An advertising company hires out screens to shopping centres, museums and trade halls. It wants a mobile advertising display robot: a machine that tours planned indoor routes, shows films on a 32 inch upright touch screen, plays sound, greets people on a second, smaller screen and returns to its charger by itself. Hirers also hang sample racks behind the screen.

Visitors lean on it, push its screens and rest a foot on it. Shop staff must be able to stop it at once and roll it away, even with a flat battery. The company's own technicians repair it on site, so the electronics must be reachable without taking the screen down.

It is a middle-priced product, 3,000 a year. The maker assembles electromechanical goods and has that trade's usual shop and suppliers: sheet metal, welding, machining, printing, the common casting and forging routes, profiles, springs, plastics and rubber, glass, boards and coating.

| Need | Target or limit |
|---|---|
| Payload on the screen's support | 40 kg |
| Speed | 1.2 m/s |
| Stop from full speed, level dry floor | 1.5 m |
| Passage in which it turns round | 800 mm |
| Sill; ramp, with payload | 10 mm; 5° |
| Height | 1,450 mm at most |
| Top of main touch area | 1,200 mm at most, for wheelchair users |
| Mass without payload | 45 kg at most, for two people to lift |
| Running time, both screens lit | 10 h |
| Pushes, base held | 200 N on main screen, 200 N on its frame, 100 N on small screen |
| Foot on the base | 250 N |
| Protection | IP40 |
| Existing charger | 29.4 V, 8 A; two level contacts, 67 and 87 mm above the floor |

**Design reasoning**

**What the floor and the public ask**

With payload the robot weighs 40 + 40 = 80 kg. A 5° ramp pulls it back with 80 × 9.81 × sin 5° = 68 N. A sill met at speed is taken as 660 N upward on a drive tyre and 700 N on a caster. The pushes act up to about a metre above the base, so they size the frame and its feet.

**Turning in the passage and staying on the floor**

1. **Two driven wheels near the middle, four casters.** The axle lies 10 mm behind the middle of a 580 × 535 mm base with round corners. The farthest corner is 327 mm from the turning point, so the robot turns in 654 mm. With the axle 200 mm behind the middle it would sweep 992 mm and jam in the passage.

2. **Sprung drive wheels.** If all six wheels were rigid, a front caster on the 10 mm sill would lift the tyres 10 × 213/387 = 5.5 mm and the drive would be lost. Each wheel therefore sits on a swing arm with ±4.8°, or 10 mm, of travel.

3. **One strut a side, shared by drive wheel and rear caster.** It stands between the arm and a rocker that carries the caster. The coil is fitted 20 mm short at about 2.3 N/mm. Its 46 N puts 46 × 175/120 = 67 N on the tyre, and the wheel's weight adds to that. A polyurethane spring aid takes up the payload, so the tyres carry about half the weight, empty or laden. A shared strut alone would let the body see-saw, so each rocker also bears on a rubber spring. The front casters are rigid.

4. **65 mm casters.** Laden, a rear caster carries about 114 N, more than a front one, and needs 1.04 × 114 = 119 N to climb the sill. The tyre ahead of it carries 192 N, so it needs a friction of 0.62. That is about what the tyre itself needs when it starts from rest against the sill, 36/60 = 0.60. A 50 mm caster would need 0.79. A polished floor still calls for a run-up.

**Moving quietly, and by hand when flat**

5. **Hub motors without gears.** A geared motor would stand inboard, where arm and strut are, and staff would have to turn its gears when pushing.

| Each wheel, 140 mm tyre | Needed | Available |
|---|---|---|
| Ramp, laden | 34 N × 0.07 m = 2.4 N m | 5 N m rated |
| Sill, laden, rear caster climbing | 119 N × 0.07 m = 8.3 N m | 15 N m peak |
| Speed | 1.2/0.07 = 17.1 rad/s, 982°/s | 985°/s |
| Ramp grip, both tyres, friction 0.3 | 68 N | 115 N |

Two 6003 bearings share the 660 N. The hollow C45 axle is weakest at its clamp flats: 660 N × 44.5 mm over 353 mm³ gives 83 MPa.

6. **Stop and freewheel.** The stop button on the neck cuts the drive and shorts the motor windings. A hand switch at the rear opens two phases of each motor, so a flat robot rolls freely. There is no holding brake.

**Holding the screen without blocking the service hatch**

7. **An arch, not a mast.** A central mast would stand on the main board and stop the deck from sliding out. It would also take about 40 N m of twist from a push at the screen's edge. The arch stands at the sides and carries the cables inside. It is one 6063-T6 extrusion, 98 × 26 mm, bent twice. Corner castings would add joints at both shoulders.

8. **Upright feet.** The frame push, 120 mm off centre, puts about 154 N m on the nearer foot. Two M8 screws 66 mm apart see about 2.3 kN from it. They run into ports of the extrusion.

9. **Main screen.** A standard module sits behind 3 mm touch glass in a 432 × 754 × 42 mm case, whose top is 1,067 mm high. Two steel channels between the uprights carry it on a 200 × 400 mm M6 pattern. With 400 N at mid-span, the lower channel has 44 N m over 2,700 mm³, or 16 MPa. Racks hook on there.

10. **Small screen.** It leans back 34° at 1,219 mm, so it faces eyes 1.6 m high from 0.57 m away.

**Seeing people and stairs**

11. One lidar rises through the deck and another looks out of a low slot in the nose. A depth camera looks forward and up. A camera under the neck looks 52° down and sees the floor to 1.7 m ahead. Stopping at 0.8 m/s² takes 0.9 m, plus 0.24 m for 0.2 s of delay.

**Power and cables**

12. The 25.2 V, 40 Ah battery holds 1,008 Wh: 56 cells of size 21700 and 5 Ah stand seven by eight in its 164 × 196 × 102 mm case. With 25.6 Ah, or 645 Wh, a robot that always drives would stop after 645/72 = 9.0 h. The 8 A charger fills it in 5 to 6 h. The battery lies low between the wheels and comes out downward after four screws, off a blind-mate connector. Two nickel-plated brass strips at the rear meet the charger.

13. Motor leads pass through the hollow axles and make a slack loop into the chassis. Six leads run inside the arch, through holes wide enough for their plugs. Slit grommets go in afterwards.

**Making 3,000 a year**

- **Chassis:** die-cast A380, 3.5 mm walls. It forms 26 standing screw posts, the wheel housings and the battery bay in one piece; a welded tray would need each post added. Only the sprue, seats and holes are machined. Bottom panel, feet and motor covers are die-cast too.
- **Arms and rockers:** forged 6061-T6. Hub and eye faces are forged 1 mm full and milled.
- **Base covers:** injection moulded PC-ABS, flame retardant except for the low rim. Thermoforming would give no ribs, bosses or screw ears. The skirt leans 3.3°, which is also its draft.
- **Brackets, rails and guards:** laser-cut, bent where needed, with no tool cost.
- **Axles, cross shafts, hubs, rims and caster posts:** turned.
- **Bezel:** mitred extrusion with laser-cut corner keys.
- **Bought:** motor stators and magnets, bearings, dampers, casters, battery, screens, lidars, cameras, computer, switches.

**Assembly and service**

1. Turn the chassis over; fit buffers, rockers, struts, arms, front casters, wheels and guards.
2. Fit rim, speakers, low lidar, boards, upper sensors, dock panel and nose.
3. Draw the leads into the arch, screw on its feet and bolt it down.
4. Lower the skirt over the arch. Slide the deck in between the uprights, then add corner covers and rear panel.
5. Fit neck, small screen, rails and main screen. The battery goes in last.

For service, six screws from above free the rear panel, corner covers and deck. The deck lifts and slides forward while arch and screen stay on.

**Check against the brief**

| Target | Verdict |
|---|---|
| 40 kg payload | To be tested; rail at 16 MPa |
| 1.2 m/s | To be tested laden and with a low battery; the rating has hardly any margin. At the battery's lowest 23 V it falls to 985 × 23/24 = 944°/s, or 1.15 m/s; whether the light load on the level makes that up has to be worked out, and if not, the motors need a faster winding |
| Stop in 1.5 m | 1.14 m calculated for braking by the controller; the distance with the stop button's shorted windings has to be worked out; both to be tested |
| Turn in 800 mm | 654 mm with the present base; to be worked out anew for the larger one and its contact strip |
| 10 mm sill | To be tested; depends on grip. From rest it is missed below a friction of 0.62, so the controller must back off and take a run-up, whose speed has to be worked out |
| 5° ramp | Torque met, 2.4 of 5 N m; holding missed until the brakes called for below are in; braking to be tested |
| Height 1,450 mm | Met, 1,290 mm |
| Touch area 1,200 mm | Met, below 1,067 mm |
| 45 kg | 40 kg estimated, without the larger base, brakes and scanner; to be weighed with them |
| 10 h | Met by calculation without brakes and scanner: always driving, a new battery gives 1,008/72 = 14.0 h, and one that has lost a fifth to age 806/72 = 11.2 h. For the brakes and scanner called for below, 10 h leave 1,008/10 − 72 = 29 W when new and 806/10 − 72 = 9 W when aged; whether they keep to that has to be worked out |
| Pushes, foot load | To be tested |
| IP40 | Missed at the low lidar, which has a gap of some 2 mm round it; most panel gaps are 0.5 mm. Missed also beside the dock panel, with up to 1.5 mm, and round the uprights, with 1 to 2 mm, as a 1 mm wire enters: skirt, deck and corner covers must fit closer there or be sealed. A wire also enters from below, as each wheel housing is open toward the skirt: a plate must close it. A foam frame must close the gap round the scanner that is to replace this lidar |
| Charger | Contacts at 67 and 87 mm empty; laden the tail sinks some 4 mm, so docking is to be tested |
| Middle price | Not costed; parts and tools must be priced before release |

**Weak spots, and what must change**

- With all wheels locked, an empty robot tips at an estimated 40 to 50 N on the head. Free to roll, it moves away instead; held by the brakes that slopes call for, it tips. A longer and wider base with the wheels farther out must stand 100 N square on the small screen and, from any other side, a fifth of the robot's weight at that height, as is usual for floor-standing electrical equipment; whether it fits the 800 mm passage and 45 kg has to be worked out.
- Laden on a wet ramp it stops only slowly, and after a stop on a slope it creeps. Spring-applied brakes on both drive wheels, each well above the 2.5 N m that the ramp asks at 45 + 40 kg and with a hand release, must hold it; their fit has to be worked out, as only 18 mm is free between wheel and arm. Wet tests must show that the tyres grip, and set the controller's speed for ramps.
- The front casters lift at starts above 1.2 m/s² on the level, so the controller allows only 0.8, and 0.3 uphill.
- Under a foot, the deck strip behind the rear panel may sink 3 to 7 mm. Ribs under it, from post to post, must stiffen it.
- There is no bumper switch; detection rests on the sensors. A contact strip round the rim must cut the drive, but at the tail the charging contacts must stand out beyond it, so that the robot can dock. As it acts only on touch, a safety-rated scanner must replace the low lidar, in a nose enlarged for it.

To the buyer: the model that follows doesn't have these changes yet. All of them hold up its release: base, brakes, ramp speed, strip and scanner for people's safety, the run-up for the sill, the foam frame, the wheel housings' plates and the closer gaps for your IP40, the deck's ribs for the foot load.

design.py (build123d, millimetres) builds the pieces and their assembly, and ends with product, the parts list, where each made piece names the folder of its shop programs. Its other words: bodies: what moves as one, the first standing still; joins: how the copies of a body hold; joints: a tree, each at 0 in the pose drawn; stops: copies that meet at the end of a range; loops: pins that close a linkage; rolls: how it runs on the floor; springs: their two ends; cables: drawn only; order: each copy with the way it comes from, and how far; show: about six seconds of the product at work; along: threaded on before the wire is fixed; carries: the load of its use; yearly: how many are made in a year; spec: the ratings, loads, sizes and flows of such a product; drives: what moves each axis; tools: tool points with their payload. Part 1 of 4:

FILE: design.py
import math
from collections import namedtuple
from functools import cache

from build123d import *

# The nose points to -y and the robot's left side to +x; the origin lies on the floor under the middle of the base.

SIDES = (1, -1)
GAP = 0.5  # between outer panels
BOSS_D, PILOT, SMALL_BOSS_D, SMALL_PILOT = 7.4, 2.8, 6, 2.3  # for tapping screws of 3.5 and 2.9

# Plan of the base: straight sides, round corners, bowed ends
LENGTH, WIDTH, HEIGHT = 580, 535, 1290
FRONT_CORNER_R, REAR_CORNER_R, END_BOW = 165, 140, 10

# Rim, nose and skirt
SHELL, SHELL_LEAN = 3, 3.3
RIM_BOTTOM, RIM_TOP, RIM_INSET, RIM_OPENING = 25, 52, 1.6, 18
RIM_REBATE_TOP, RIM_REBATE_END = 30, -110
NOSE_TOP, NOSE_END, NOSE_SHELF, NOSE_SHELF_TOP = 87, -168, 78, 80.5
SLOT_BOTTOM, SLOT_TOP, SLOT_BACK, SLOT_SWEEP = 60, 77, -255, 13
SKIRT_INSET, SKIRT_LIP, SKIRT_BEVEL = 4.5, 6.5, (4.5, 10)
SKIRT_FRONT, SKIRT_LOW, SKIRT_REAR = 160, 138, 148
SKIRT_RISE = (-78, -33, 78, 101)  # y where the top edge starts to climb, levels, falls and levels again
SKIRT_EARS = [(120, -232, 145), (232, -125, 133), (192, 224, 140)]
EAR_WIDE, EAR_THICK = 14, 3
SKIRT_RIBS = (-95, -20, 40, 125)
RIM_SCREWS = [(70, -274), (255, -112), (255, 112), (110, 271)]
NOSE_SCREWS = [(222, -209), (190, -239), (40, -247)]

# Deck
DECK_WALL, DECK_CAMBER = 3, 26  # the crown falls so much in 300 to each side
DECK_CROWN = [(-320, 192), (-225, 203), (-150, 207), (-60, 206), (50, 197), (150, 183), (225, 168), (320, 142)]  # y, z
DECK_FACETS = [((0, -273, 156), (0, -219)), ((70, -270, 155), (60, -217)), ((131, -261, 154), (110, -210)), ((177, -244, 153), (140, -200)),
               ((213, -214, 150), (150, -187)), ((242, -166, 146), (145, -160)), ((251, -100, 140), (134, -100)), ((251, 20, 143), (110, 10)),
               ((251, 140, 148), (104, 95)), ((215, 227, 148), (98, 135)), ((110, 267, 148), (55, 152)), ((0, 273, 148), (0, 156))]  # a point of the edge, and where its slope aims
FACET_LEVELS, FACET_WAIST = (128, 215), 6  # the point where the front facet runs into the rear one
DECK_BLEND = 16  # between crown and facets
DECK_SEAM_X, DECK_SEAM_INSET, SEAM_WIDE, SEAM_DEEP = 150, 49, 1, 0.5  # round the front facet
DECK_SCREW, DECK_SEAT = (228, 152), 143
CORNER_SEAM = [(170, 330), (170, 150, 80), (219, 52), (330, 52), (330, 330)]  # the crease behind each upright is a seam, so that the deck slides out between them
CORNER_RESTS = [(205, 100, 154), (182, 140, 158), (178, 188, 152), (177, 235, 139), (225, 192, 139), (238, 118, 139)]  # with the screw's boss they carry a foot
CORNER_RIBS, CORNER_RIB_DEEP = [(0, 1), (1, 2), (2, 3), (2, 4), (4, 6), (1, 6), (5, 6), (0, 5)], 8  # from rest to rest; the last place is the screw's boss
SEAM_RESTS = [(158, 150, 162), (147, 216, 152)]  # the deck's own, beside each corner cover
DECK_TOWER, DECK_PEG, TOWER_HOLE = (112, -140, 182), 6.3, 8
PEG_SLEEVE = 16  # stands on the tower round the grommet, which only holds the peg
DECK_RESTS, DECK_TAB = [(96, -62, 181), (96, 108, 167)], (106, 162, 166)
DECK_RIBS = [(-62, 165, 184), (-5, 165, 181), (52, 138, 174), (108, 138, 168), (143, 130, 166)]  # y, half length, lower edge
RIB_THICK, SEAT_THICK, REST_D = 1.4, 2.5, 7
HATCH = (118, 150, 242)  # half width, front and rear edge of the rear panel
HATCH_SCREW, HATCH_LEDGE = (100, 206, 156), 6
POWER_Y, POWER_Z, POWER_D = 222, 170, 19
TURRET_Y, TURRET_TOP, TURRET_D = -175, 260, 47
TURRET_RING, TURRET_SEAT, TURRET_HOLE = 96, 214, 68
COLLAR_D, COLLAR_HIGH, COLLAR_BORE, COLLAR_PCD = 90, 9.5, 54, 78
WINDOW_TILT, WINDOW_WIDE, WINDOW_HIGH, WINDOW_SUNK, PANE_THICK = 47, 80, 19, 4, 1.5
WINDOW = Location((0, -252.5, 178.5), (WINDOW_TILT, 0, 0))

# Arch: its own frame leans back about the top of the skirt
LEAN, ARCH_Y, ARCH_Z = 6, 27, 196
ARCH = Location((0, ARCH_Y, ARCH_Z), (-LEAN, 0, 0))
ARCH_X, ARCH_DEEP, ARCH_THICK, ARCH_HIGH, BOW_R = 247.5, 98, 26, 1016, 117
ARCH_WALL, ARCH_PAD, ARCH_FLAT, UPRIGHT_FOOT = 2, 5, 56, -10
PORT_IN, PORT_APART = 13, 66
PAD_SCREW_Y, PAD_WIDE = 15.5, 8
LEAD_HOLE, LEAD_HOLE_Z = 18, 500  # an RJ45 plug passes before the slit grommet goes in
FOOT_BOLTS = [(190, -8), (190, 60), (226, -34), (205, 72)]
FOOT_FLANGE, FOOT_PLATE, FOOT_CABLE_Y, FOOT_HOLE, FOOT_HOLE_IN = 5, 6, 20, 16, 14

# Neck and head
NECK_WALL, NECK_HALF, NECK_REAR, NECK_SPLIT, NECK_TOP, NECK_CREST = 2.5, 88, 106, 1009.5, 1038, 1064
NECK_SCREWS, NECK_SEAT = [(60, 68), (0, 90)], 1016
CHIN_SCREWS = [(60, PAD_SCREW_Y)]
STOP_AT, STOP_D, SKY_AT = (-38, 63), 16, (0, 66)
SKY_SEAT, SKY_SCREWS = NECK_TOP - NECK_WALL - 9, 28
HEAD_WIDE, HEAD_HIGH, HEAD_DEEP, HEAD_R, HEAD_WALL = 242, 168, 15, 14, 2.2
HEAD_TILT, HEAD_Y, HEAD_Z = 34, 67.5, 1219
HEAD = Location((0, HEAD_Y, HEAD_Z), (90 - HEAD_TILT, 0, 0))
HEAD_SCREWS, HEAD_CABLE, HEAD_HOLE, HEAD_PLATE = [(24, 20), (24, 36)], (0, 31), 14, (204, 130, 3)
GLASS_THICK, GLASS_IN = 1.5, 2
BRACKET_THICK, BRACKET_WIDE, BRACKET_SCREWS = 4, 66, [(24, -PAD_SCREW_Y), (24, PAD_SCREW_Y)]
BOW_HOLE = 16  # the leads' plugs pass
BOW_HOLES = [(0, 0, BOW_HOLE), (-48, 0, BOW_HOLE)]  # for the cables
# The stair camera looks down under the head and over the display, from 1170 above the floor. It sees the floor from 0.1 to 1.7 m ahead of the nose, and the robot
# stops from 1.2 m/s in 0.9 m, plus 0.24 m for 0.2 s of delay.
STAIR_PITCH, STAIR_EYE, STAIR_CAMERA, STAIR_HOLES, STAIR_OPENING = 52, (-39, 975), (68, 18, 10), 56, (42, 14)  # degrees below level; y, z on the arch
STAIR = Location((0, *STAIR_EYE), (90 + STAIR_PITCH + LEAN, 0, 0))  # on the arch: x across, z along the view
POD_HALF, POD_FACE, POD_BACK, POD_TAIL = 41, 27, -14, (14, 6, 18)  # the tail covers the lead: half width, y where it starts to rise, and its end

# Display: x across, y up, z toward the viewer
DISPLAY_WIDE, DISPLAY_HIGH, DISPLAY_DEEP, DISPLAY_AHEAD, DISPLAY_MIDDLE = 432, 754, 42, 61, 492
DISPLAY = ARCH * Location((0, -DISPLAY_AHEAD, DISPLAY_MIDDLE), (90, 0, 0))
BEZEL_FACE, BEZEL_WALL, BEZEL_FLANGE, BEZEL_LEDGE = 7, 2, 14, 4
LCD_MODULE, COVER_GLASS = (411, 721, 14), 3  # a standard 32 inch module behind a cover glass
BEZEL_LIP, FOAM, FOAM_FITTED = 1.6, 1.5, 1  # the panel floats in foam
BACK_THICK, BACK_SCREW_IN = 2, 8.5
BACK_SCREWS_LONG, BACK_SCREWS_SHORT, KEY_SCREW, KEY_THICK = (-300, -100, 100, 300), (-140, 0, 140), 32, 3
VESA = (200, 400)  # VESA 200 x 400, M6
PLAYER_HOLES, DISPLAY_CABLE_X, INLET_D, INLET_HIGH = (130, 80), 130, 16, 8
RAIL_THICK, RAIL_HIGH, RAIL_LIP, RAIL_SCREW_PITCH = 2, 56, 18, 20

# Running gear
TRACK, AXLE_Y, WHEEL_R, TYRE_WIDE = 440, 10, 70, 44
CASTER_R, CASTER_WIDE, TRAIL, CASTER_HIGH = 32.5, 24, 18, 88
FRONT_CASTER, LINK_X, REAR_CASTER_Y = (150, -182), 160, 205
# The rocker shares the strut's force with the rear caster and also bears on a rubber spring of its own, so the body cannot see-saw. The strut's soft coil keeps
# the tyre down over its whole droop; the spring aid on its rod takes up the payload, so the drive wheels carry half of the weight, empty or laden.
# Front caster, tyre and rear caster carry 44, 104 and 48 N empty and 85, 192 and 114 N with 40 kg; the front casters stay down to a start of 1.2 m/s2 (the controller allows 0.8, and 0.3 uphill).
ARM_PIVOT, ARM_EYE, ARM_SWING = (-110, 43), (65, 50), 4.8  # y, z; a low pivot, so that braking takes little load off the tyre
ROCKER_PIVOT, ROCKER_EYE, ROCKER_RANGE = (116, 62), (65, 162), (-3, 4)
ROCKER_TOP, RUBBER_Y, RUBBER_D, RUBBER_HIGH, RUBBER_PRELOAD, RUBBER_STUD = 106, 178, 20, 20, 1.2, 10
RUBBER_SEAT = ROCKER_TOP + RUBBER_HIGH - RUBBER_PRELOAD
HUB_D, HUB_WIDE, LINK_WIDE, BLOCK_WIDE, FORGE_DRAFT = 26, 44, 12, 30, 3.5
EYE_D, EYE_WIDE, FACE_STOCK = 19, LINK_WIDE + 0.02, 1  # hub and eye run between clips and cheeks, so their faces are forged full and milled
SHAFT_D, SHAFT_LONG, SHAFT_FLATS, SHAFT_FLAT_FROM, SHAFT_HOLES = 12, 80, 8, 26.5, 66
BUSH_D, EYE_PIN, EYE_BUSH, CLIP_GROOVE, CLIP_AT = 14, 8, 10, 9, 23.3
SHAFT_R, CLIP_THICK, CLIP_SLOT = SHAFT_D / 2 - 0.025, 1.1, 1.15  # grooves to DIN 6799
BUSH_PRESS = 0.08
CLAMP_PITCH, CLAMP_THICK = 32, 8
SEAT_FROM_EYE, TOP_SEAT, SPRING_D, SPRING_WIRE, SPRING_COILS, SPRING_FREE = 14, 22, 30, 2.5, 8, 96
CLEVIS_GAP, CLEVIS_WIDE, SHOULDER_THREAD, DAMPER_TOP, DAMPER_D = 13, 27, 11, 65, 17
ROD_D, ROD_TIP, ROD_THREAD = 6, 34, 8  # 21 of stroke in and 18 out, with 13 of rod left in the guide
STRUT_LONG = ROCKER_EYE[1] - ARM_EYE[1]
SPRING_FITTED = STRUT_LONG - SEAT_FROM_EYE - TOP_SEAT
CUP_FLOOR = SEAT_FROM_EYE - 3 + ROD_THREAD  # from the upper eye
AID_D, AID_PRELOAD, AID_SEAT = 17, 0.3, STRUT_LONG - CUP_FLOOR
AID_LONG = AID_SEAT - DAMPER_TOP + AID_PRELOAD
BUFFER_D, BUFFER_HIGH, BUFFER_STUD = 12, 10, 6
ARM_BUMP, ARM_DROOP_Y, ROCKER_BUMP, ROCKER_DROOP = (AXLE_Y, 106.3), -44, (227, 123.7), (99, 136)  # y, z of the buffers' seats
POST_FLANGE, POST_D, POST_HIGH, POST_PCD = 64, 26, 30, 52

# Hub motor: z points outward from the middle of the tyre
RIM_D, RIM_BORE, RIM_WIDE, RIM_EDGE, COVER_PCD, COVER_SCREWS = 118, 102, 36, 0.5, 110, 6
RIM_SHOULDER, RIM_SHOULDER_WIDE, TYRE_KEY = 99, 3.5, (4, 1.2)  # a stop for the magnets, and a groove for the tyre
STATOR_D, STATOR_BORE, STATOR_LONG, AIR_GAP = 95, 62, 22, 0.5
BEARING_BORE, BEARING_D, BEARING_WIDE, BEARING_Z = 17, 35, 10, 12  # 6003-2RS with C3 play
BEARING_SEAT, BEARING_FLOAT = BEARING_D - 0.03, 0.2  # P7: the turning ring is the tight one, and the other slides on the axle
SEAL_D, SEAL_WIDE, COVER_FACE, COVER_FLANGE = 30, 5, 27, 4
AXLE_END, AXLE_BORE, AXLE_FLATS, AXLE_COLLAR, AXLE_SEAT, HUB_FACE = -80, 10, 14, 21, 19, 1
AXLE_FLAT_Z = LINK_X - TRACK / 2
CABLE_SLOT_Z, CABLE_SLOT_LONG, CABLE_SLOT_WIDE = -5.5, 11, 9

# Chassis
CAST, CAST_DRAFT, STOCK = 3.5, 1.2, 0.6
SHAFT_POST_D, POST_ROOT, POST_CORE, WEB_THICK, WEB_DRAFT = 10.5, 3, (6.5, 18), 2.6, 1  # each post is cored from above: diameter, depth
FLOOR_Z, FLOOR_TOP, WELL_TOP, ROOF_TOP, BAY_TOP, PEDESTAL_TOP = 45.5, 49.5, 96.5, 132, 147, 161
TUB_INSET, TUB_FRONT, TUB_REAR, TUB_INNER, TUB_STEP, HOUSING_X = 19, -249, 264, 86, -84, 251
BAY_X, BAY_Y = 90.5, 106
STRUT_OPENING, STRUT_RIM = (139, 179, 36, 113, 10), 154
PEDESTAL_FRONT, CASTER_WELL = (-58, -46), (115.4, 74)  # y at the roof and at the top; diameter and top
MOTOR_CABLE_HOLE, BATTERY_HOLE = (114, -28, 24), (0, -86, 24)  # x, y, diameter
MOTOR_LEADS = [(2.2, (-1.3, 2.2), (-2, -6)), (2.2, (-2.7, 0), (-2, -2)), (2.2, (-1.3, -2.2), (-6, -2)), (4, (1.7, 0), (3.5, 3.5))]  # three phases and the encoder: diameter, place in the axle and in the grommet
CONNECTOR_SCREWS, CONNECTOR_SEAT, CONNECTOR_FLANGE, SOCKET_WELL = [(26, BATTERY_HOLE[1])], BAY_TOP + 3, 2.5, (20, 12)
GUARD_THICK, GUARD_SCREWS = 4, [(102, -87), (232, -87), (102, 116), (232, 116)]
TRAY_SCREWS, TRAY_FLOOR = [(60, -112), (60, 112)], 36
BATTERY, PAD, PAD_R = (164, 196, 102), (140, 120, 8), 10
PLATFORM_TOP, PLATFORM_THICK, PLATFORM_SCREWS = 171, 2.5, [(50, -95), (50, -67)]
PLATFORM_HALF, PLATFORM_FLANGE, PLATFORM_FRONT = 63, 16, -200  # a flange down each side carries a foot on the turret
LIDAR_HOLES, LIDAR_SHOULDER, LIDAR_SEAL, CAMERA_HOLES, CAMERA_BACK = 44, 44, 5, 60, 37
LOW_LIDAR_Y, LOW_LIDAR_SIZE, LOW_LIDAR_SCREWS, LOW_BRACKET_SCREWS = -259, 36, [(11, 100)], [(60, -224)]
SPEAKER_AT, SPEAKER_PITCH, SPEAKER_OPENING, SPEAKER_BOX = (37, -164), 46, 50, (152, 72, 80)
SPEAKER_SCREWS, BAFFLE_THICK = [(42, -207), (30, -121)], 3
COMPUTER_SCREWS, COMPUTER_Z = [(68, 142), (68, 208)], 58
DOCK_FACE, DOCK_HALF, DOCK_TOP, DOCK_DEEP, DOCK_LEAN, DOCK_SCREWS = 280.5, 82, 102, 12, 1.5, [(40, 77)]
DOCK_PILLAR, DOCK_GUSSET = (11, 9), (26, 70)  # wide and deep at the floor; long and top
REAR_REST_Y, REAR_RESTS = 250, [(DOCK_SCREWS[0][0], 145, FLOOR_TOP), (125, 143, ROOF_TOP)]  # x, top and foot of the posts that carry the deck behind the rear panel
CONTACT, CONTACT_AT, CONTACT_SCREWS, SOCKET_AT, SOCKET_D = (64, 11, 5), [(0, 67), (0, 87)], 44, (63, 77), 19
TERMINAL_THICK, TERMINAL_OFFSET = 1, 6
FREEWHEEL_AT, FREEWHEEL_D, FREEWHEEL_BODY, FREEWHEEL_PITCH = (-63, 77), 22, (32, 34), 8  # the switch's body: square and long

# Main board
BOARD_SIZE, BOARD_Y, BOARD_Z, BOARD_THICK = (200, 150), 23, 155, 1.6
BOARD_SCREWS = [(78, -68), (78, 14), (78, 68)]
PLUGS = {"battery": (0, -75), "upper lidar": (-32, -75), "lower lidar": (32, -75), "left motor": (100, -38), "left encoder": (100, -14), "display": (100, 2),
         "right motor": (-100, -38), "right encoder": (-100, -14), "stop": (-100, 2), "computer": (-14, 75), "socket": (-62, 75), "dock": (-44, 75), "power button": (42, 75)}


# ---------------------------------------------------------------- Sketches and features that many pieces share

UP, DOWN = (0, 0, 1), (0, 0, -1)
PITCH = {3: 0.5, 4: 0.7, 5: 0.8, 6: 1, 8: 1.25, 12: 1.75}
CLEAR = {3: 3.4, 4: 4.5, 5: 5.5, 6: 6.6, 8: 9}
Drilled = namedtuple("Drilled", "at along d depth tap tap_depth ream countersink", defaults=(0, 0, 0, 0))


def tan(degrees):
    return math.tan(math.radians(degrees))


def sin(degrees):
    return math.sin(math.radians(degrees))


def cos(degrees):
    return math.cos(math.radians(degrees))


def both(points):
    """Each point, and its mirror image on the robot's other side."""
    return [(side * x, *rest) for side in SIDES for x, *rest in points if x or side > 0]


def corners(wide, high):
    return both([(wide / 2, -high / 2), (wide / 2, high / 2)])


def circle_of(d, count, start=0):
    return [(d / 2 * cos(start + k * 360 / count), d / 2 * sin(start + k * 360 / count)) for k in range(count)]


def paired(*shapes):
    return [*shapes, *(shape.mirror(Plane.YZ) for shape in shapes)]


def aimed(at, way):
    """The place whose z axis points that way."""
    return Plane(at, z_dir=way).location


def point(place, *at):
    return tuple((place * Location(at)).position)


def heading(place, *way):
    return tuple(Vector(point(place, *way)) - place.position)


def turns(points):
    """Each corner of a polygon: its place, its radius, the ways back and on, and half its angle."""
    for before, corner, after in zip(points[-1:] + points[:-1], points, points[1:] + points[:1]):
        at = Vector(*corner[:2])
        back, on = (Vector(*before[:2]) - at).normalized(), (Vector(*after[:2]) - at).normalized()
        yield at, corner[2] if len(corner) > 2 else 0, back, on, back.get_angle(on) / 2


def outline(points):
    """A polygon whose corners (u, v, radius) are rounded."""
    ends = [(at + back * (r / tan(half)), r and at + (back + on).normalized() * (r / sin(half) - r), at + on * (r / tan(half))) for at, r, back, on, half in turns(points)]
    edges = []
    for (start, middle, end), (following, _, _) in zip(ends, ends[1:] + ends[:1]):
        if isinstance(middle, Vector):
            edges.append(Edge.make_three_point_arc(start, middle, end))
        if (following - end).length > 1e-6:
            edges.append(Edge.make_line(end, following))
    return Face(Wire(edges))


def shrunk(points, by):
    """An anticlockwise polygon drawn in all round; its arcs keep their centres."""
    drawn = []
    for at, r, back, on, half in turns(points):
        convex = 1 if on.cross(back).Z > 0 else -1
        moved = at + (back + on).normalized() * (convex * by / sin(half))
        drawn.append((moved.X, moved.Y, r and max(r - convex * by, 0.3)))
    return drawn


def oblong(x0, x1, y0, y1, radius=0):
    return [(x0, y0, radius), (x1, y0, radius), (x1, y1, radius), (x0, y1, radius)]


def centred(wide, high, radius=0):
    return oblong(-wide / 2, wide / 2, -high / 2, high / 2, radius)


def between(*sections):
    """A straight-sided solid through (face, z) sections."""
    return Solid.make_loft([(Pos(0, 0, z) * face).outer_wire() for face, z in sections], ruled=True)


def prism(points, z0, z1, draft=0.0):
    """An outline at z0, raised to z1 and narrowing by the draft."""
    if not draft:
        return Solid.extrude(Pos(0, 0, z0) * outline(points), (0, 0, z1 - z0))
    return between((outline(points), z0), (outline(shrunk(points, abs(z1 - z0) * tan(draft))), z1))


def peg(x, y, z0, z1, d, draft=0.0):
    """A round post or hole of diameter d at z0 that narrows toward z1."""
    plane, high = Plane((x, y, z0), x_dir=(1, 0, 0), z_dir=(0, 0, z1 - z0)), abs(z1 - z0)
    return Solid.make_cone(d / 2, d / 2 - high * tan(draft), high, plane) if draft else Solid.make_cylinder(d / 2, high, plane)


def block(x0, x1, y0, y1, z0, z1):
    return Solid.make_box(abs(x1 - x0), abs(y1 - y0), abs(z1 - z0), Plane((min(x0, x1), min(y0, y1), min(z0, z1))))


def across(points, x0=-400, x1=400):
    """A side view (y, z), drawn through from x0 to x1."""
    return Solid.extrude(Plane.YZ.offset(x0) * outline(points), (x1 - x0, 0, 0))


def turned(points):
    """A half section (r, z), revolved about z."""
    return Solid.revolve(Plane.XZ * outline(points), 360, Axis.Z)


def tapped(at, along, size, deep, through=0):
    """A tapped hole: blind, or through a wall of that thickness."""
    pitch = PITCH[size]
    drill = math.ceil(round(size - pitch, 2) * 10) / 10
    return Drilled(at, along, drill, deep + 3 * pitch + 0.3 * drill, size, deep + 2 * pitch * bool(through))


def drilled(holes):
    """The metal that these holes take away."""
    solids = []
    for hole in holes:
        r, tip = (hole.ream or hole.d) / 2, hole.d / 2 / tan(59)
        mouth = [(hole.tap / 2, -0.2), (hole.tap / 2, hole.tap_depth), (r, hole.tap_depth)] if hole.tap else [(r, -0.2)]
        if hole.countersink:
            mouth = [(hole.countersink / 2 + 0.2, -0.2), (r, hole.countersink / 2 - r)]
        solids.append(aimed(hole.at, hole.along) * turned([(0, -0.2), *mouth, (r, hole.depth - tip), (0, hole.depth)]))
    return solids


def folded(line, thick, radius, x0, x1):
    """A strip of sheet, bent along a side view (y, z) of one of its faces; the metal lies to the left of that line."""
    ends = [Vector(*p) for p in line]
    ways = [(b - a).normalized() for a, b in zip(ends, ends[1:])]
    face, back = [], []
    for at, before, after in zip(ends, ways[:1] + ways, ways + ways[-1:]):
        left, turn = Vector(0, 0, 1).cross(before + after).normalized(), before.cross(after).Z
        other = at + left * (thick / cos(before.get_angle(after) / 2))
        radii = (0, 0) if abs(turn) < 1e-6 else (radius + thick, radius) if turn > 0 else (radius, radius + thick)
        face.append((at.X, at.Y, radii[0]))
        back.append((other.X, other.Y, radii[1]))
    return across(face + back[::-1], x0, x1)


def plan(inset):
    """The base's outline, drawn in by inset."""
    edges, ends = [], []
    for way, r in ((1, REAR_CORNER_R), (-1, FRONT_CORNER_R)):
        cx, cy = WIDTH / 2 - r, LENGTH / 2 - END_BOW - r
        meet = 90 - 2 * math.degrees(math.atan(END_BOW / cx))
        corner = lambda angle, side: (side * (cx + (r - inset) * cos(angle)), way * (cy + (r - inset) * sin(angle)))
        edges += [Edge.make_three_point_arc(corner(0, way), corner(meet / 2, way), corner(meet, way)),
                  Edge.make_three_point_arc(corner(meet, way), (0, way * (LENGTH / 2 - inset)), corner(meet, -way)),
                  Edge.make_three_point_arc(corner(meet, -way), corner(meet / 2, -way), corner(0, -way))]
        ends += [corner(0, way), corner(0, -way)]
    return Face(Wire([*edges[:3], Edge.make_line(ends[1], ends[2]), *edges[3:], Edge.make_line(ends[3], ends[0])]))


def hull(inset, z0, z1, lean=SHELL_LEAN, level=RIM_TOP):
    """The plan, drawn in by inset at that level and leaning inward."""
    return between(*[(plan(inset + (z - level) * tan(lean)), z) for z in (z0, z1)])


def facing_out(x, y):
    """A place at (x, y) whose x axis points square to the nearest stretch of the base's outline."""
    rim = plan(0).outer_wire()
    near = rim.closest_points(Vertex(x, y, 0))[0]
    return Location((x, y, 0), (0, 0, math.degrees(math.atan2(near.Y - y, near.X - x))))


# ---------------------------------------------------------------- Covers of the base


def skirt_line(drop=0):
    """The skirt's top edge in side view: it falls from the nose and rises to each upright."""
    climb, front, rear, level = SKIRT_RISE
    shoulder = lambda y: (y, ARCH_Z + 1 - (y - ARCH_Y) * tan(LEAN), 14)
    return shrunk([(-330, 0), (330, 0), (330, SKIRT_REAR), (level, SKIRT_REAR, 32), shoulder(rear), shoulder(front), (climb, SKIRT_LOW, 40), (-330, SKIRT_FRONT)], drop)


@cache
def skirt_body(wall=0):
    with BuildPart() as skirt:
        add(hull(SKIRT_INSET + wall, RIM_TOP + GAP - 10 * bool(wall), 230))
        add(across(skirt_line(wall * 0.8)), mode=Mode.INTERSECT)
        sides = [face for face in skirt.faces() if 0 < face.normal_at().Z < 0.1 and face.bounding_box().min.Z < RIM_TOP + 1]
        top = [edge for face in sides for edge in face.edges() if edge.bounding_box().min.Z > NOSE_TOP]
        chamfer(top[0], SKIRT_BEVEL[1], SKIRT_BEVEL[0], reference=sides[0])
    return skirt.part.solid()


def nose_line(grow=0):
    return shrunk([(-330, 30), (NOSE_END + 16, 30), (NOSE_END - 26, NOSE_TOP, 22), (-330, NOSE_TOP)], -grow)


def skirt_ear_rooms():
    """The room over each ear, for its screw."""
    rooms = []
    for x, y, z in both(SKIRT_EARS):
        place = facing_out(x, y)
        reach = plan(SKIRT_INSET + SKIRT_LIP + (z - RIM_TOP) * tan(SHELL_LEAN)).outer_wire().distance_to(Vertex(x, y, 0))
        rooms.append(place * prism(oblong(-12, reach + 0.1, -EAR_WIDE / 2 - 1, EAR_WIDE / 2 + 1), z + EAR_THICK, z + 20, -3.5))
    return rooms


def make_skirt():
    lip = hull(SKIRT_INSET + SKIRT_LIP, 100, 240)
    with BuildPart() as skirt:
        add(skirt_body())
        add([skirt_body(SHELL), lip], mode=Mode.SUBTRACT)
        # Ears that lie on the chassis, and ribs
        inside = [facing_out(x, y) * prism(oblong(-6, 40, -EAR_WIDE / 2, EAR_WIDE / 2, 3), z + 12, z, 1) for x, y, z in both(SKIRT_EARS)]
        rib = lambda y: between((outline(oblong(WIDTH / 2 - 13.5, WIDTH / 2, y - 0.5, y + 0.5)), 60), (outline(oblong(WIDTH / 2 - 15.9, WIDTH / 2, y - 1.8, y + 1.8)), 205))
        inside += paired(*[rib(y) for y in SKIRT_RIBS])
        add([shape & skirt_body(SHELL / 2) for shape in inside])
        add(skirt_ear_rooms(), mode=Mode.SUBTRACT)
        add([peg(x, y, z + EAR_THICK + 1, z - 1, CLEAR[4] + 1.3, 2) for x, y, z in both(SKIRT_EARS)], mode=Mode.SUBTRACT)
        # Openings for the nose and the dock panel
        add([across(nose_line(GAP)), prism(oblong(-DOCK_HALF - 1.5, DOCK_HALF + 1.5, 250, 320), RIM_TOP - 1, DOCK_TOP + GAP, 1)], mode=Mode.SUBTRACT)
    return skirt.part


def slot_line(grow=0):
    """The lower lidar's slot in side view; its floor sweeps up into its back, so both ends run out in a curve."""
    return shrunk([(-340, SLOT_BOTTOM - 7), (SLOT_BACK, SLOT_BOTTOM, SLOT_SWEEP), (SLOT_BACK, SLOT_TOP, 4), (-340, SLOT_TOP + 2)], -grow)


def lidar_notch():
    half = LOW_LIDAR_SIZE / 2 + 1
    return prism(oblong(-half, half, LOW_LIDAR_Y - half, -200), SLOT_BOTTOM + 0.5, NOSE_TOP + 5, -3)


def make_nose():
    back = SLOT_BACK + SHELL
    with BuildPart() as nose:
        add(hull(SKIRT_INSET, RIM_TOP, NOSE_TOP))
        add(across(nose_line()), mode=Mode.INTERSECT)
        # Hollow from below and from above, leaving a shelf and the walls of the slot
        housing = lambda r, half: across([(-340, SLOT_BOTTOM - 10), (back - 0.5, SLOT_BOTTOM - SHELL, r), (back, NOSE_SHELF_TOP), (-340, NOSE_SHELF_TOP)], -half, half)
        seat = prism(centred(LOW_LIDAR_SIZE + 7, 700), SLOT_BOTTOM - 10, NOSE_SHELF, -3) & housing(2, 100)
        add(hull(SKIRT_INSET + SHELL, RIM_TOP - 1, NOSE_SHELF) - housing(SLOT_SWEEP + SHELL, 400) - seat, mode=Mode.SUBTRACT)
        add(hull(SKIRT_INSET + 2 + SHELL, NOSE_SHELF_TOP, NOSE_TOP + 1, -2, NOSE_SHELF_TOP), mode=Mode.SUBTRACT)
        add(hull(TUB_INSET, NOSE_SHELF - 1, NOSE_TOP, 2, NOSE_SHELF) & block(-300, 300, back + 0.1, 0, 0, 100), mode=Mode.SUBTRACT)
        # Bosses for the screws from below
        for x, y in both(NOSE_SCREWS):
            add(peg(x, y, RIM_TOP, NOSE_SHELF_TOP, BOSS_D - 0.4, -0.6))
            add(peg(x, y, RIM_TOP, NOSE_SHELF, PILOT, 0.5), mode=Mode.SUBTRACT)
        add([prism(oblong(x - 4.5, x + 4.5, back - 1, y + 4.5), NOSE_SHELF, NOSE_SHELF_TOP, 1) for x, y in both(NOSE_SCREWS[-1:])])
        add([across(slot_line()), lidar_notch()], mode=Mode.SUBTRACT)
    return nose.part


def rim_opening():
    housing = prism(oblong(-HOUSING_X - 1.2, HOUSING_X + 1.2, -80, 104, 6), FLOOR_TOP - 1, RIM_TOP + 1, 2)
    return hull(RIM_OPENING, FLOOR_TOP - 1, RIM_TOP + 1, 2) + [housing, *paired(peg(LINK_X, REAR_CASTER_Y, FLOOR_TOP - 1, RIM_TOP + 1, CASTER_WELL[0] + 1.8, 2))]


def rim_rebate():
    """The stretch along the front where the lower edge steps back; its ends lean for the mould."""
    return across([(-400, 0), (RIM_REBATE_END + RIM_REBATE_TOP * tan(5), 0), (RIM_REBATE_END, RIM_REBATE_TOP), (-400, RIM_REBATE_TOP)])


def make_rim():
    with BuildPart() as rim:
        add(hull(RIM_INSET, RIM_BOTTOM, RIM_TOP))
        fillet(rim.edges().group_by(Axis.Z)[-1], 1.5)
        add([hull(RIM_INSET + SHELL, RIM_BOTTOM - 1, FLOOR_TOP), rim_opening()], mode=Mode.SUBTRACT)
        add(rim_rebate() - hull(1.4, RIM_BOTTOM - 1, RIM_REBATE_TOP + 1, -2, RIM_REBATE_TOP), mode=Mode.SUBTRACT)
        add([peg(x, y, FLOOR_TOP - 1, RIM_TOP + 1, CLEAR[4] + 0.7, 2) for x, y in both(RIM_SCREWS + NOSE_SCREWS[:2])], mode=Mode.SUBTRACT)
    return rim.part


@cache
def deck_body(wall=0):
    """A crowned top on sloping facets, with a collar that rises to each upright."""
    rings = []
    for z in FACET_LEVELS:
        half = [Vector(*edge) + (Vector(*aim, FACET_LEVELS[1]) - Vector(*edge)) * ((z - edge[2]) / (FACET_LEVELS[1] - edge[2])) - Vector(0, 0, 1.2 * wall) for edge, aim in DECK_FACETS]
        curve = Edge.make_spline(half, tangents=[Vector(half[1].X, 0, 0), Vector(-half[-2].X, 0, 0)], parameters=list(range(len(half))), scale=False)
        waist = curve.param_at_point(half[FACET_WAIST])
        rings.append(Wire(paired(curve.trim(0, waist), curve.trim(waist, 1))))
    arcs = [Edge.make_bezier((-300, y, z - wall - DECK_CAMBER), (0, y, z - wall + DECK_CAMBER), (300, y, z - wall - DECK_CAMBER)) for y, z in DECK_CROWN]
    dome = Solid.make_loft([Wire([arc, *Wire.make_polygon([arc @ 1, (300, y, 60), (-300, y, 60), arc @ 0], close=False).edges()]) for arc, (y, _) in zip(arcs, DECK_CROWN)])
    flare = between(*[(outline(shrunk(oblong(x, 380, y0, y1, r), 1.2 * wall)), z) for x, y0, y1, r, z in ((166, -108, 134, 76, 130 - wall), (214, -36, 86, 38, 206))])
    with BuildPart() as deck:
        add(Solid.make_loft(rings, ruled=True))
        add(dome, mode=Mode.INTERSECT)
        fillet([edge for edge in deck.edges() if edge.bounding_box().min.Z > FACET_LEVELS[0] + 10], DECK_BLEND - wall)
        add(paired(flare & across(skirt_line(wall))))
    return deck.part.solid()


def window_recess(wall=0):
    floor = centred(WINDOW_WIDE + wall, WINDOW_HIGH + wall, (WINDOW_HIGH + wall) / 2 - 0.5)
    return WINDOW * prism(floor, -WINDOW_SUNK - wall, 3, -WINDOW_TILT - 2)


def turret_ring(wall=0):
    return peg(0, TURRET_Y, TURRET_SEAT - wall, 196 - wall, TURRET_RING - 1.4 * wall, -28)


def hatch_outline(grow=0):
    half, front, rear = HATCH
    return shrunk(oblong(-half, half, front, rear, 22), -grow)


@cache
def deck_room(wall):
    """What lies under the deck's skin, that far in."""
    with BuildPart() as room:
        add([deck_body(wall), turret_ring(wall)])
        add(window_recess(wall), mode=Mode.SUBTRACT)
    return room.part.solid()


def under_deck(shape):
    return shape & deck_body(DECK_WALL / 2)


def deck_tube(x, y, z, d):
    """A boss that hangs from the skin down to z, and its core."""
    return under_deck(peg(x, y, z, 215, d, -0.5)), peg(x, y, z - 12, 215, 3.8, 0.5) & deck_body(DECK_WALL - 0.3)


def screw_well(x, y, z):
    """What is taken out for a screw from above, whose boss stands on a post at z."""
    return [peg(x, y, z + SEAT_THICK, 195, 10, -2), peg(x, y, z + SEAT_THICK + 0.5, z - 1, CLEAR[4] + 0.7, 2)]


def deck_ribs():
    """A grid over the board, a sleeve round each peg, and a closed wall down onto the rim of each strut opening, which keeps the wheel well's dirt from the electronics."""
    half, (x, front, high), (_, rear, low) = RIB_THICK / 2, *DECK_RESTS
    ribs = [prism(oblong(-long, long, y - half, y + half), z, 215, -0.6) for y, long, z in DECK_RIBS]
    spine = prism(oblong(x - half, x + half, front, DECK_RIBS[-1][0]), low, 215, -0.6) & across([(front - 5, high + 3.5), (rear, low + 3.5), (rear + 50, low + 1.2), (rear + 50, 220), (front - 5, 220)])
    wall = prism(shrunk(oblong(*STRUT_OPENING), -RIB_THICK), STRUT_RIM, 215, -0.6) - prism(oblong(*STRUT_OPENING), STRUT_RIM - 1, 216, 0.6)
    sleeve = peg(*DECK_TOWER, 215, PEG_SLEEVE, -0.5) - peg(*DECK_TOWER, 216, PEG_SLEEVE - 2 * RIB_THICK, 0.5)
    return [under_deck(shape) for shape in ribs + paired(spine, wall, sleeve)]


def hatch_room(grow=GAP, deep=DECK_WALL + 0.1):
    return prism(hatch_outline(grow), 150, 200, -1) - deck_body(deep)


def corner_room(grow=0):
    return prism(shrunk(CORNER_SEAM, -grow), 120, 212)


def upright_notch():
    """Clears the leaning upright, and opens upward for the mould."""
    points = shrunk([(ARCH_X + x, y, r) for x, y, r in arch_section()[2:]] + [(ARCH_X + 20, -ARCH_DEEP / 2), (ARCH_X + 20, ARCH_DEEP / 2)], -0.9)
    return Pos(0, ARCH_Y - 0.2, 0) * prism(points, 183, 212, -1)


@cache
def deck_skin():
    """Deck and corner covers as one."""
    with BuildPart() as skin:
        add(deck_room(0))
        add(deck_room(DECK_WALL), mode=Mode.SUBTRACT)
        add(hull(SKIRT_INSET + SKIRT_LIP + GAP, 120, 240), mode=Mode.INTERSECT)
        add(paired(upright_notch()), mode=Mode.SUBTRACT)
    return skin.part


def deck_seam():
    """Up the front facet on each side, and across under the crown's edge."""
    field = lambda grow: Solid.extrude(Pos(0, 0, 140) * (outline(oblong(-DECK_SEAM_X - grow, DECK_SEAM_X + grow, -300, -190)) - plan(DECK_SEAM_INSET + grow)).face(), (0, 0, 70))
    return field(SEAM_WIDE / 2) - field(-SEAM_WIDE / 2) - deck_body(SEAM_DEEP)


def make_deck():
    _, window_y, window_z = point(WINDOW, 0, 0, -WINDOW_SUNK)
    turret = [peg(u, TURRET_Y + v, TURRET_SEAT - 4, TURRET_SEAT + 1, d, -2) for u, v, d in [(0, 0, TURRET_HOLE), *[(*at, 3.2) for at in circle_of(COLLAR_PCD, 3, 270)]]]
    camera = Pos(0, window_y, 0) * prism(centred(WINDOW_WIDE - 8, 9, 4), window_z - 12, window_z + 8, -1)
    tubes = [deck_tube(*at, REST_D) for at in both(DECK_RESTS + SEAM_RESTS)] + [deck_tube(x, y, z + 1.5, 8) for x, y, z in both([DECK_TOWER])]
    tubes += [deck_tube(x, REAR_REST_Y, z, REST_D) for x, z, _ in both(REAR_RESTS)]
    with BuildPart() as deck:
        add(deck_skin())
        add(paired(corner_room(GAP)), mode=Mode.SUBTRACT)
        # Ribs, bosses that rest on the chassis, and two pegs that plug into it at the front
        add([*deck_ribs(), *[boss for boss, _ in tubes], *[peg(x, y, z + 2, z - 6, DECK_PEG, 0.5) for x, y, z in both([DECK_TOWER])]])
        # A ledge under the rear panel, with the deck's two screws in it
        add(under_deck(prism(hatch_outline(2.5), 145, 200, -1)) - deck_body(2 * DECK_WALL - 0.4))
        add([under_deck(peg(*at, 195, 15, -2)) for at in both([DECK_TAB])])
        opening = prism(hatch_outline(-HATCH_LEDGE), 140, 200, -1) - [peg(x, y, 130, 205, 15.6) for x, y, _ in both([DECK_TAB])]
        add([hatch_room(), opening, *paired(*screw_well(*DECK_TAB)), *[core for _, core in tubes], deck_seam(), *turret, camera], mode=Mode.SUBTRACT)
    return deck.part


def corner_ribs():
    places, ribs = [Vector(x, y) for x, y, *_ in [*CORNER_RESTS, DECK_SCREW]], []
    for start, end in CORNER_RIBS:
        run = places[end] - places[start]
        rib = Plane(places[start], x_dir=run, z_dir=UP) * prism(oblong(0, run.length, -RIB_THICK / 2 + 0.2, RIB_THICK / 2 - 0.2), 135, 185, -0.5)
        ribs.append(under_deck(rib) - deck_body(DECK_WALL + CORNER_RIB_DEEP))
    return ribs


def make_left_corner_cover():
    tubes = [deck_tube(*at, REST_D) for at in CORNER_RESTS]
    with BuildPart() as cover:
        add(deck_skin())
        add(corner_room(), mode=Mode.INTERSECT)
        add([under_deck(peg(*DECK_SCREW, DECK_SEAT, 190, 15, -2)), *[boss for boss, _ in tubes], *corner_ribs()])
        add([*screw_well(*DECK_SCREW, DECK_SEAT), *[core for _, core in tubes]], mode=Mode.SUBTRACT)
    return cover.part


def make_right_corner_cover():
    with BuildPart() as cover:
        add(make_left_corner_cover())
        mirror(about=Plane.YZ, mode=Mode.REPLACE)
    return cover.part


def make_rear_panel():
    with BuildPart() as panel:
        add([deck_body(), peg(0, POWER_Y, POWER_Z, 158, 32, -2)])
        add([deck_body(DECK_WALL), peg(0, POWER_Y, POWER_Z - 2.5, 150, 27, -2)], mode=Mode.SUBTRACT)
        add(prism(hatch_outline(), 150, 200, -1), mode=Mode.INTERSECT)
        add(under_deck(peg(0, POWER_Y, POWER_Z - 2.5, POWER_Z, 31)))
        add([peg(0, POWER_Y, POWER_Z, 180, 24, -3), peg(0, POWER_Y, POWER_Z - 4, POWER_Z + 1, POWER_D + 0.2, -1)], mode=Mode.SUBTRACT)
        add([under_deck(peg(*at, 190, 15, -2)) for at in both([HATCH_SCREW])])
        add(paired(*screw_well(*HATCH_SCREW)), mode=Mode.SUBTRACT)
    return panel.part


def collar_section(wall=0):
    r, top = COLLAR_D / 2, COLLAR_HIGH - wall
    return [(0, -wall), (r - wall, -wall), (r - 1 - wall, top, 2.5 - wall), (r - 9 + wall / 4, top, 3), (COLLAR_BORE / 2, top - 3), (0, top - 3)]


def make_collar():
    with BuildPart() as collar:
        add(turned(collar_section()))
        add(turned(collar_section(2)), mode=Mode.SUBTRACT)
        for x, y in circle_of(COLLAR_PCD, 3, 270):
            add(peg(x, y, 0, COLLAR_HIGH - 1, SMALL_BOSS_D, -1))
            add(Rot(0, 0, math.degrees(math.atan2(y, x))) * prism(oblong(COLLAR_PCD / 2, COLLAR_D / 2 - 1.6, -0.7, 0.7), 1, COLLAR_HIGH - 1.5, -0.5))
            add(peg(x, y, 0, COLLAR_HIGH - 1.8, SMALL_PILOT, 0.5), mode=Mode.SUBTRACT)
        add(peg(0, 0, 0, COLLAR_HIGH, COLLAR_BORE, -1.5), mode=Mode.SUBTRACT)
    return collar.part


def make_depth_window():
    with BuildPart() as pane:
        with BuildSketch():
            SlotOverall(WINDOW_WIDE - 0.6, WINDOW_HIGH - 0.6)
        extrude(amount=PANE_THICK)
    return pane.part


DOCK = Location((0, DOCK_FACE - DOCK_DEEP, RIM_TOP), (DOCK_LEAN - 90, 0, 0)) * Rot(0, 0, 180) * Pos(0, -RIM_TOP, DOCK_DEEP)  # x to the robot's right, y up, z rearward


def make_dock_panel():
    """Both rims and two screw wells bear on the chassis's pillars."""
    face, seat = oblong(-DOCK_HALF, DOCK_HALF, RIM_TOP + 0.6, DOCK_TOP - 0.3, 4), SEAT_THICK - DOCK_DEEP
    with BuildPart() as panel:
        add(prism(face, 0, -DOCK_DEEP, -1))
        add(prism(shrunk(face, 2.6), -SHELL, -DOCK_DEEP - 1, -1), mode=Mode.SUBTRACT)
        add([peg(x, y, -DOCK_DEEP, -1, 12.6, -1) for x, y in both(DOCK_SCREWS)])
        add([shape for x, y in both(DOCK_SCREWS) for shape in (peg(x, y, seat, 1, 8.6, -1), peg(x, y, seat + 0.5, -DOCK_DEEP - 1, CLEAR[4] + 0.7, 2))], mode=Mode.SUBTRACT)
        holes = [(x + side * CONTACT_SCREWS / 2, y, CLEAR[3]) for x, y in CONTACT_AT for side in SIDES] + [(*SOCKET_AT, SOCKET_D + 0.2), (*FREEWHEEL_AT, FREEWHEEL_D + 0.2)]
        add([peg(x, y, 1, -SHELL - 1, d, -1) for x, y, d in holes], mode=Mode.SUBTRACT)
        # Windows, so that each terminal bears on brass alone
        add([prism(oblong(x - 4.5, x + TERMINAL_OFFSET + 3.5, y - 4.2, y + 4.2, 3), 1, -SHELL - 1, -1) for x, y in CONTACT_AT], mode=Mode.SUBTRACT)
    return panel.part


CONTACT_HOLES = [tapped((k * CONTACT_SCREWS / 2, 0, CONTACT[2]), DOWN, 3, CONTACT[2], True) for k in (-1, 0, 1)]


def make_dock_contact():
    with BuildPart() as contact:
        with BuildSketch():
            RectangleRounded(*CONTACT[:2], 3)
        extrude(amount=CONTACT[2])
        add(drilled(CONTACT_HOLES), mode=Mode.SUBTRACT)
    return contact.part


# ---------------------------------------------------------------- Chassis and what is screwed to it

ARM_POST_Z, ROCKER_POST_Z = ARM_PIVOT[1] + SHAFT_FLATS / 2, ROCKER_PIVOT[1] + SHAFT_FLATS / 2
SHAFT_POSTS = both([(LINK_X + side * SHAFT_HOLES / 2, y, z) for y, z in ((ARM_PIVOT[0], ARM_POST_Z), (ROCKER_PIVOT[0], ROCKER_POST_Z)) for side in SIDES])
POST_SCREWS = both([(FRONT_CASTER[0] + u, FRONT_CASTER[1] + v) for u, v in circle_of(POST_PCD, 3, 90)])
BOARD_POSTS = both([(x, BOARD_Y + y) for x, y in BOARD_SCREWS])
TOWERS = both([(*DECK_TOWER, WELL_TOP)])
TOWER_FLOOR, TOWER_BORE, FOOT_PAD = 3, 12, oblong(183, 247, -44, 85, 5)
WELL_ROOF = WELL_TOP - CAST

# Posts that stand on the chassis: x, y, top, foot, thread, its depth
STANDING = [*[(x, y, BOARD_Z, BAY_TOP, 3, 7.5) for x, y in BOARD_POSTS],
            *[(x, y, PLATFORM_TOP - PLATFORM_THICK, BAY_TOP, 4, 9) for x, y in both(PLATFORM_SCREWS)],
            *[(x, y, z, WELL_TOP if y < 0 else ROOF_TOP, 4, 8) for x, y, z in both(SKIRT_EARS)],
            *[(x, y, z, ROOF_TOP, 4, 8.5) for x, y, z in both([(*DECK_SCREW, DECK_SEAT), DECK_TAB, HATCH_SCREW])],
            *[(x, y, COMPUTER_Z, FLOOR_TOP, 4, 8) for x, y in both(COMPUTER_SCREWS)]]
CHASSIS_HOLES = [*[tapped((x, y, top), DOWN, size, deep) for x, y, top, _, size, deep in STANDING],
                 *[tapped((x, y, PEDESTAL_TOP), DOWN, 6, 12, True) for x, y in both(FOOT_BOLTS)],
                 *[tapped((x, y, FLOOR_TOP), DOWN, 4, FLOOR_TOP - FLOOR_Z, True) for x, y in both(RIM_SCREWS + SPEAKER_SCREWS + LOW_BRACKET_SCREWS)],
                 *[tapped(point(DOCK, x, y, -DOCK_DEEP), heading(DOCK, *DOWN), 4, DOCK_PILLAR[1] - 1, True) for x, y in both(DOCK_SCREWS)],
                 *[tapped(at, UP, 5, 13.5) for at in SHAFT_POSTS],
                 *[tapped((x, y, WELL_ROOF), UP, 4, 7, True) for x, y in POST_SCREWS],
                 *[tapped((x, y, FLOOR_Z), UP, 4, 8.5) for x, y in both(GUARD_SCREWS)],
                 *[tapped((x, y, FLOOR_Z), UP, 4, 8, True) for x, y in both(TRAY_SCREWS)],
                 *[tapped((side * LINK_X, *ARM_BUMP), UP, 4, 7) for side in SIDES],
                 *[tapped((side * LINK_X, *ROCKER_BUMP), UP, 4, ROOF_TOP - ROCKER_BUMP[1], True) for side in SIDES],
                 *[tapped((side * LINK_X, RUBBER_Y, RUBBER_SEAT), UP, 6, RUBBER_STUD + 1, True) for side in SIDES],
                 *[tapped((x, y, CONNECTOR_SEAT), DOWN, 3, CONNECTOR_SEAT - BAY_TOP + CAST, True) for x, y in both(CONNECTOR_SCREWS)],
                 *[Drilled((x, y, FLOOR_Z), UP, 4, 9) for x, y in both(NOSE_SCREWS)],
                 *[Drilled((x, y, z), DOWN, TOWER_HOLE, TOWER_FLOOR + 4) for x, y, z, _ in TOWERS]]

@cache
def chassis_body(wall=0):
    """The battery bay between two tubs, each with its wheel housing and the pedestal of an upright."""
    low = FLOOR_Z - 4
    wall_of = lambda points, top: prism(shrunk(points, wall), low, top - wall, CAST_DRAFT)
    with BuildPart() as tub:
        add(hull(TUB_INSET + wall, low, ROOF_TOP - wall, CAST_DRAFT, FLOOR_Z))
        add(wall_of(oblong(TUB_INNER, 330, TUB_FRONT, TUB_REAR, 14), ROOF_TOP + 1), mode=Mode.INTERSECT)
        # The pedestal's front slopes, so that the tyre stays clear with its buffer squeezed by half
        foot, crest = PEDESTAL_FRONT
        slope = across(shrunk([(foot, 0), (120, 0), (120, PEDESTAL_TOP + 10), (crest + 10 * (crest - foot) / (PEDESTAL_TOP - ROOF_TOP), PEDESTAL_TOP + 10), (foot, ROOF_TOP), (foot - 8, ROOF_TOP - 20)], wall))
        add([wall_of(oblong(170, HOUSING_X, -76, 102, 8), ROOF_TOP), wall_of(oblong(179, HOUSING_X, -72, 89, 8), PEDESTAL_TOP) & slope])
        add(peg(LINK_X, REAR_CASTER_Y, low, CASTER_WELL[1] - wall, CASTER_WELL[0] - 2 * wall, CAST_DRAFT))
        # Over the front caster the roof lies lower, behind a breastwork
        step = prism(oblong(40, 330, TUB_FRONT + 6 - 20 * (wall > 1), TUB_STEP + wall, 10), WELL_TOP - wall, ROOF_TOP + 5, -2)
        add(step if wall > 1 else step & hull(TUB_INSET + 6, WELL_TOP - 5, ROOF_TOP + 6, -2, WELL_TOP), mode=Mode.SUBTRACT)
    return [*paired(tub.part.solid()), wall_of(oblong(-BAY_X, BAY_X, -BAY_Y, BAY_Y, 2.6 + wall), BAY_TOP)]


def chassis_openings():
    """What the lower die forms right through: strut openings, cable ways, caster post bores and the speakers' window."""
    x, y, d = MOTOR_CABLE_HOLE
    return [*paired(prism(oblong(*STRUT_OPENING), ROOF_TOP - CAST - 0.2, STRUT_RIM + 1, CAST_DRAFT),
                    peg(x, y, ROOF_TOP - CAST - 1, ROOF_TOP + 4, d, 3), peg(*FRONT_CASTER, WELL_ROOF - 1, WELL_TOP + 5, POST_D + 1.4, 3)),
            prism(oblong(-68, 68, SPEAKER_AT[1] - 28, SPEAKER_AT[1] + 28, 12), FLOOR_Z - 1, FLOOR_TOP + 1, 3),
            peg(*BATTERY_HOLE[:2], BAY_TOP - CAST - 1, BAY_TOP + 1, BATTERY_HOLE[2], 3)]


def wheel_arches():
    return paired(across([(AXLE_Y - 64, FLOOR_Z - 5), (AXLE_Y + 64, FLOOR_Z - 5), (AXLE_Y + 58, 130, 56), (AXLE_Y - 58, 130, 56)], 240, 320))


def shaft_post(x, y, z, roof):
    """It hangs from the roof, with a radius at its root."""
    root = SHAFT_POST_D / 2 + (roof - z) * tan(0.8)
    return Pos(x, y, 0) * turned([(0, z), (SHAFT_POST_D / 2, z), (root, roof, POST_ROOT), (root + POST_ROOT + 1, roof), (root + POST_ROOT + 1, roof + 1), (0, roof + 1)])


def web(x, y, angle, edge):
    """A rib under the low roof, through (x, y) and turned so far from the y axis. edge: its lower edge, as (distance, z)."""
    low, half, r = min(z for _, z, *_ in edge) - 1, WEB_THICK / 2, POST_ROOT / 2
    root = half + (WELL_ROOF - low) * tan(WEB_DRAFT)
    side = [(half, low), (root, WELL_ROOF, r), (root + r + 1, WELL_ROOF), (root + r + 1, WELL_ROOF + 1)]
    section = Rot(0, 0, 90) * across(side + [(-u, *rest) for u, *rest in side[::-1]])
    return Location((x, y, 0), (0, 0, angle)) * (section & across([*edge, (edge[-1][0], WELL_TOP), (edge[0][0], WELL_TOP)]))


def arm_post_webs():
    """The tyre runs outboard of its arm, so the outer post takes 1.4 times its force: that one's web runs from the front wall to the step. Each post is also tied to its side wall."""
    y, low, inner, outer = ARM_PIVOT[0], ARM_POST_Z + 5, LINK_X - SHAFT_HOLES / 2, LINK_X + SHAFT_HOLES / 2
    rear = [(6, low), (TUB_STEP + CAST - 1 - y, WELL_ROOF - 14)]
    webs = [web(outer, y, 0, [(-130, WELL_ROOF - 14), (-60, WELL_ROOF - 18, 40), (-6, low), *rear]), web(inner, y, 0, [(-40, WELL_ROOF - 3), (-6, low), *rear]),
            web(outer, y, -90, [(0, low + 12), (60, low + 22)]), web(inner, y, 90, [(0, low + 12), (45, low + 22)])]
    return paired(*[shape & chassis_body(CAST - 1)[0] for shape in webs])


def dock_pillars():
    """The dock panel lies on their rear faces, which lean by their draft."""
    (x, _), = DOCK_SCREWS
    (wide, deep), (long, top), foot = DOCK_PILLAR, DOCK_GUSSET, FLOOR_TOP - 1
    rear = DOCK_FACE - DOCK_DEEP + (RIM_TOP - foot) * tan(DOCK_LEAN)
    gusset = lambda half, reach: outline(oblong(x - half, x + half, rear - deep - reach, rear - deep + 2))
    return paired(prism(oblong(x - wide / 2, x + wide / 2, rear - deep, rear, 2.5), foot, DOCK_TOP - 1, DOCK_LEAN), between((gusset(1.8, long), foot), (gusset(1.2, 0), top)))


@cache
def chassis_casting():
    roof = ROOF_TOP - CAST
    with BuildPart() as chassis:
        add(chassis_body())
        add(block(-300, 300, -300, 300, 0, FLOOR_Z), mode=Mode.SUBTRACT)
        add(hull(RIM_INSET + SHELL + 1, FLOOR_Z, FLOOR_TOP))
        add(chassis_body(CAST), mode=Mode.SUBTRACT)
        # On top: rims round the openings, posts, towers and the pads of the feet
        x, y, d = MOTOR_CABLE_HOLE
        add(paired(prism(shrunk(oblong(*STRUT_OPENING), -CAST - 0.5), roof + 1, STRUT_RIM, 1.5), peg(x, y, roof + 1, ROOF_TOP + 3, d + 6, 3),
                   peg(*FRONT_CASTER, WELL_ROOF + 1, WELL_TOP + 4, POST_D + 8, 3), prism(FOOT_PAD, PEDESTAL_TOP - 1, PEDESTAL_TOP + STOCK, 3)))
        add([peg(x, y, top, foot - 1, 2 * size + 0.5, -1.5) for x, y, top, foot, size, _ in STANDING])
        add([peg(x, y, top, foot - 1, TOWER_BORE + 5, -1.5) for x, y, top, foot in TOWERS])
        add([peg(x, y, z, ROOF_TOP - 1, REST_D, -1.5) for x, y, z in both(DECK_RESTS + SEAM_RESTS + CORNER_RESTS)])
        add([peg(x, REAR_REST_Y, top, foot - 1, REST_D, -1.5) for x, top, foot in both(REAR_RESTS)])
        add(dock_pillars())
        add([*[peg(x, y, CONNECTOR_SEAT, BAY_TOP - 1, 7, -3) for x, y in both(CONNECTOR_SCREWS)], *paired(peg(LINK_X, RUBBER_Y, RUBBER_SEAT + RUBBER_STUD + 1, roof + 1, 12, -3))])
        add([peg(x, y, WELL_ROOF + 7, WELL_ROOF + 1, 9, -2) for x, y in POST_SCREWS])
        add([peg(x, y, z, FLOOR_TOP - 1, 9, -2) for x, y, z in both([(*at, FLOOR_Z + 8) for at in TRAY_SCREWS] + [(*at, RIM_TOP) for at in NOSE_SCREWS[2:]])])
        # Underneath: posts for the cross shafts, buffers and guards, bosses for the feet, ribs
        under = lambda y: (WELL_ROOF if y < TUB_STEP else roof) + 1
        add([shaft_post(x, y, z - STOCK, under(y) - 1) for x, y, z in SHAFT_POSTS])
        add(arm_post_webs())
        gusset = lambda x, y, half, long: outline(oblong(x - half, x + half, y, y + long))
        add([between((gusset(x, y, 1, 4), z + 12), (gusset(x, y, 1.7, 28), roof + 1)) for x, y, z in SHAFT_POSTS if y > 0])
        add([peg(x, y, under(y) + CAST - 1, under(y) + CAST - 1 - POST_CORE[1], POST_CORE[0], 2.5) for x, y, _ in SHAFT_POSTS], mode=Mode.SUBTRACT)
        add([peg(x, y, z, roof + 1, 11, -2) for x, y, z in both([(LINK_X, *ARM_BUMP), (LINK_X, *ROCKER_BUMP)])])
        add(paired(peg(LINK_X, RUBBER_Y, RUBBER_SEAT, roof + 1, RUBBER_D - 3, -3)))
        add(paired(peg(LINK_X, RUBBER_Y, RUBBER_SEAT - 1, RUBBER_SEAT + RUBBER_STUD, 4.2, 2)), mode=Mode.SUBTRACT)
        add([peg(x, y, FLOOR_Z, under(y), 8.5, -0.8) for x, y in both(GUARD_SCREWS)])
        webs = [prism(oblong(*((x, x + 20) if x > LINK_X else (x - 20, x)), y - 1, y + 1), FLOOR_Z + 2, under(y), -0.8) for x, y in GUARD_SCREWS]
        add(paired(*[web & chassis_body(CAST - 1)[0] for web in webs]))
        add([peg(x, y, PEDESTAL_TOP - 12, PEDESTAL_TOP - 1, 12, -2) for x, y in both(FOOT_BOLTS)])
        add([peg(x, y, PEDESTAL_TOP - 13, PEDESTAL_TOP - 2, 4.2, 2) for x, y in both(FOOT_BOLTS)], mode=Mode.SUBTRACT)
        add(paired(*[prism(oblong(TUB_INNER + 4, x, y - 1.2, y + 1.2), roof - 12, roof + 1, -2) for x, y in ((246, -64), (183, AXLE_Y), (243, 152))]))
        add([*chassis_openings(), *wheel_arches(), *[peg(x, y, top - TOWER_FLOOR, foot - 5, TOWER_BORE, -1.5) for x, y, top, foot in TOWERS]], mode=Mode.SUBTRACT)
    return chassis.part.solid()
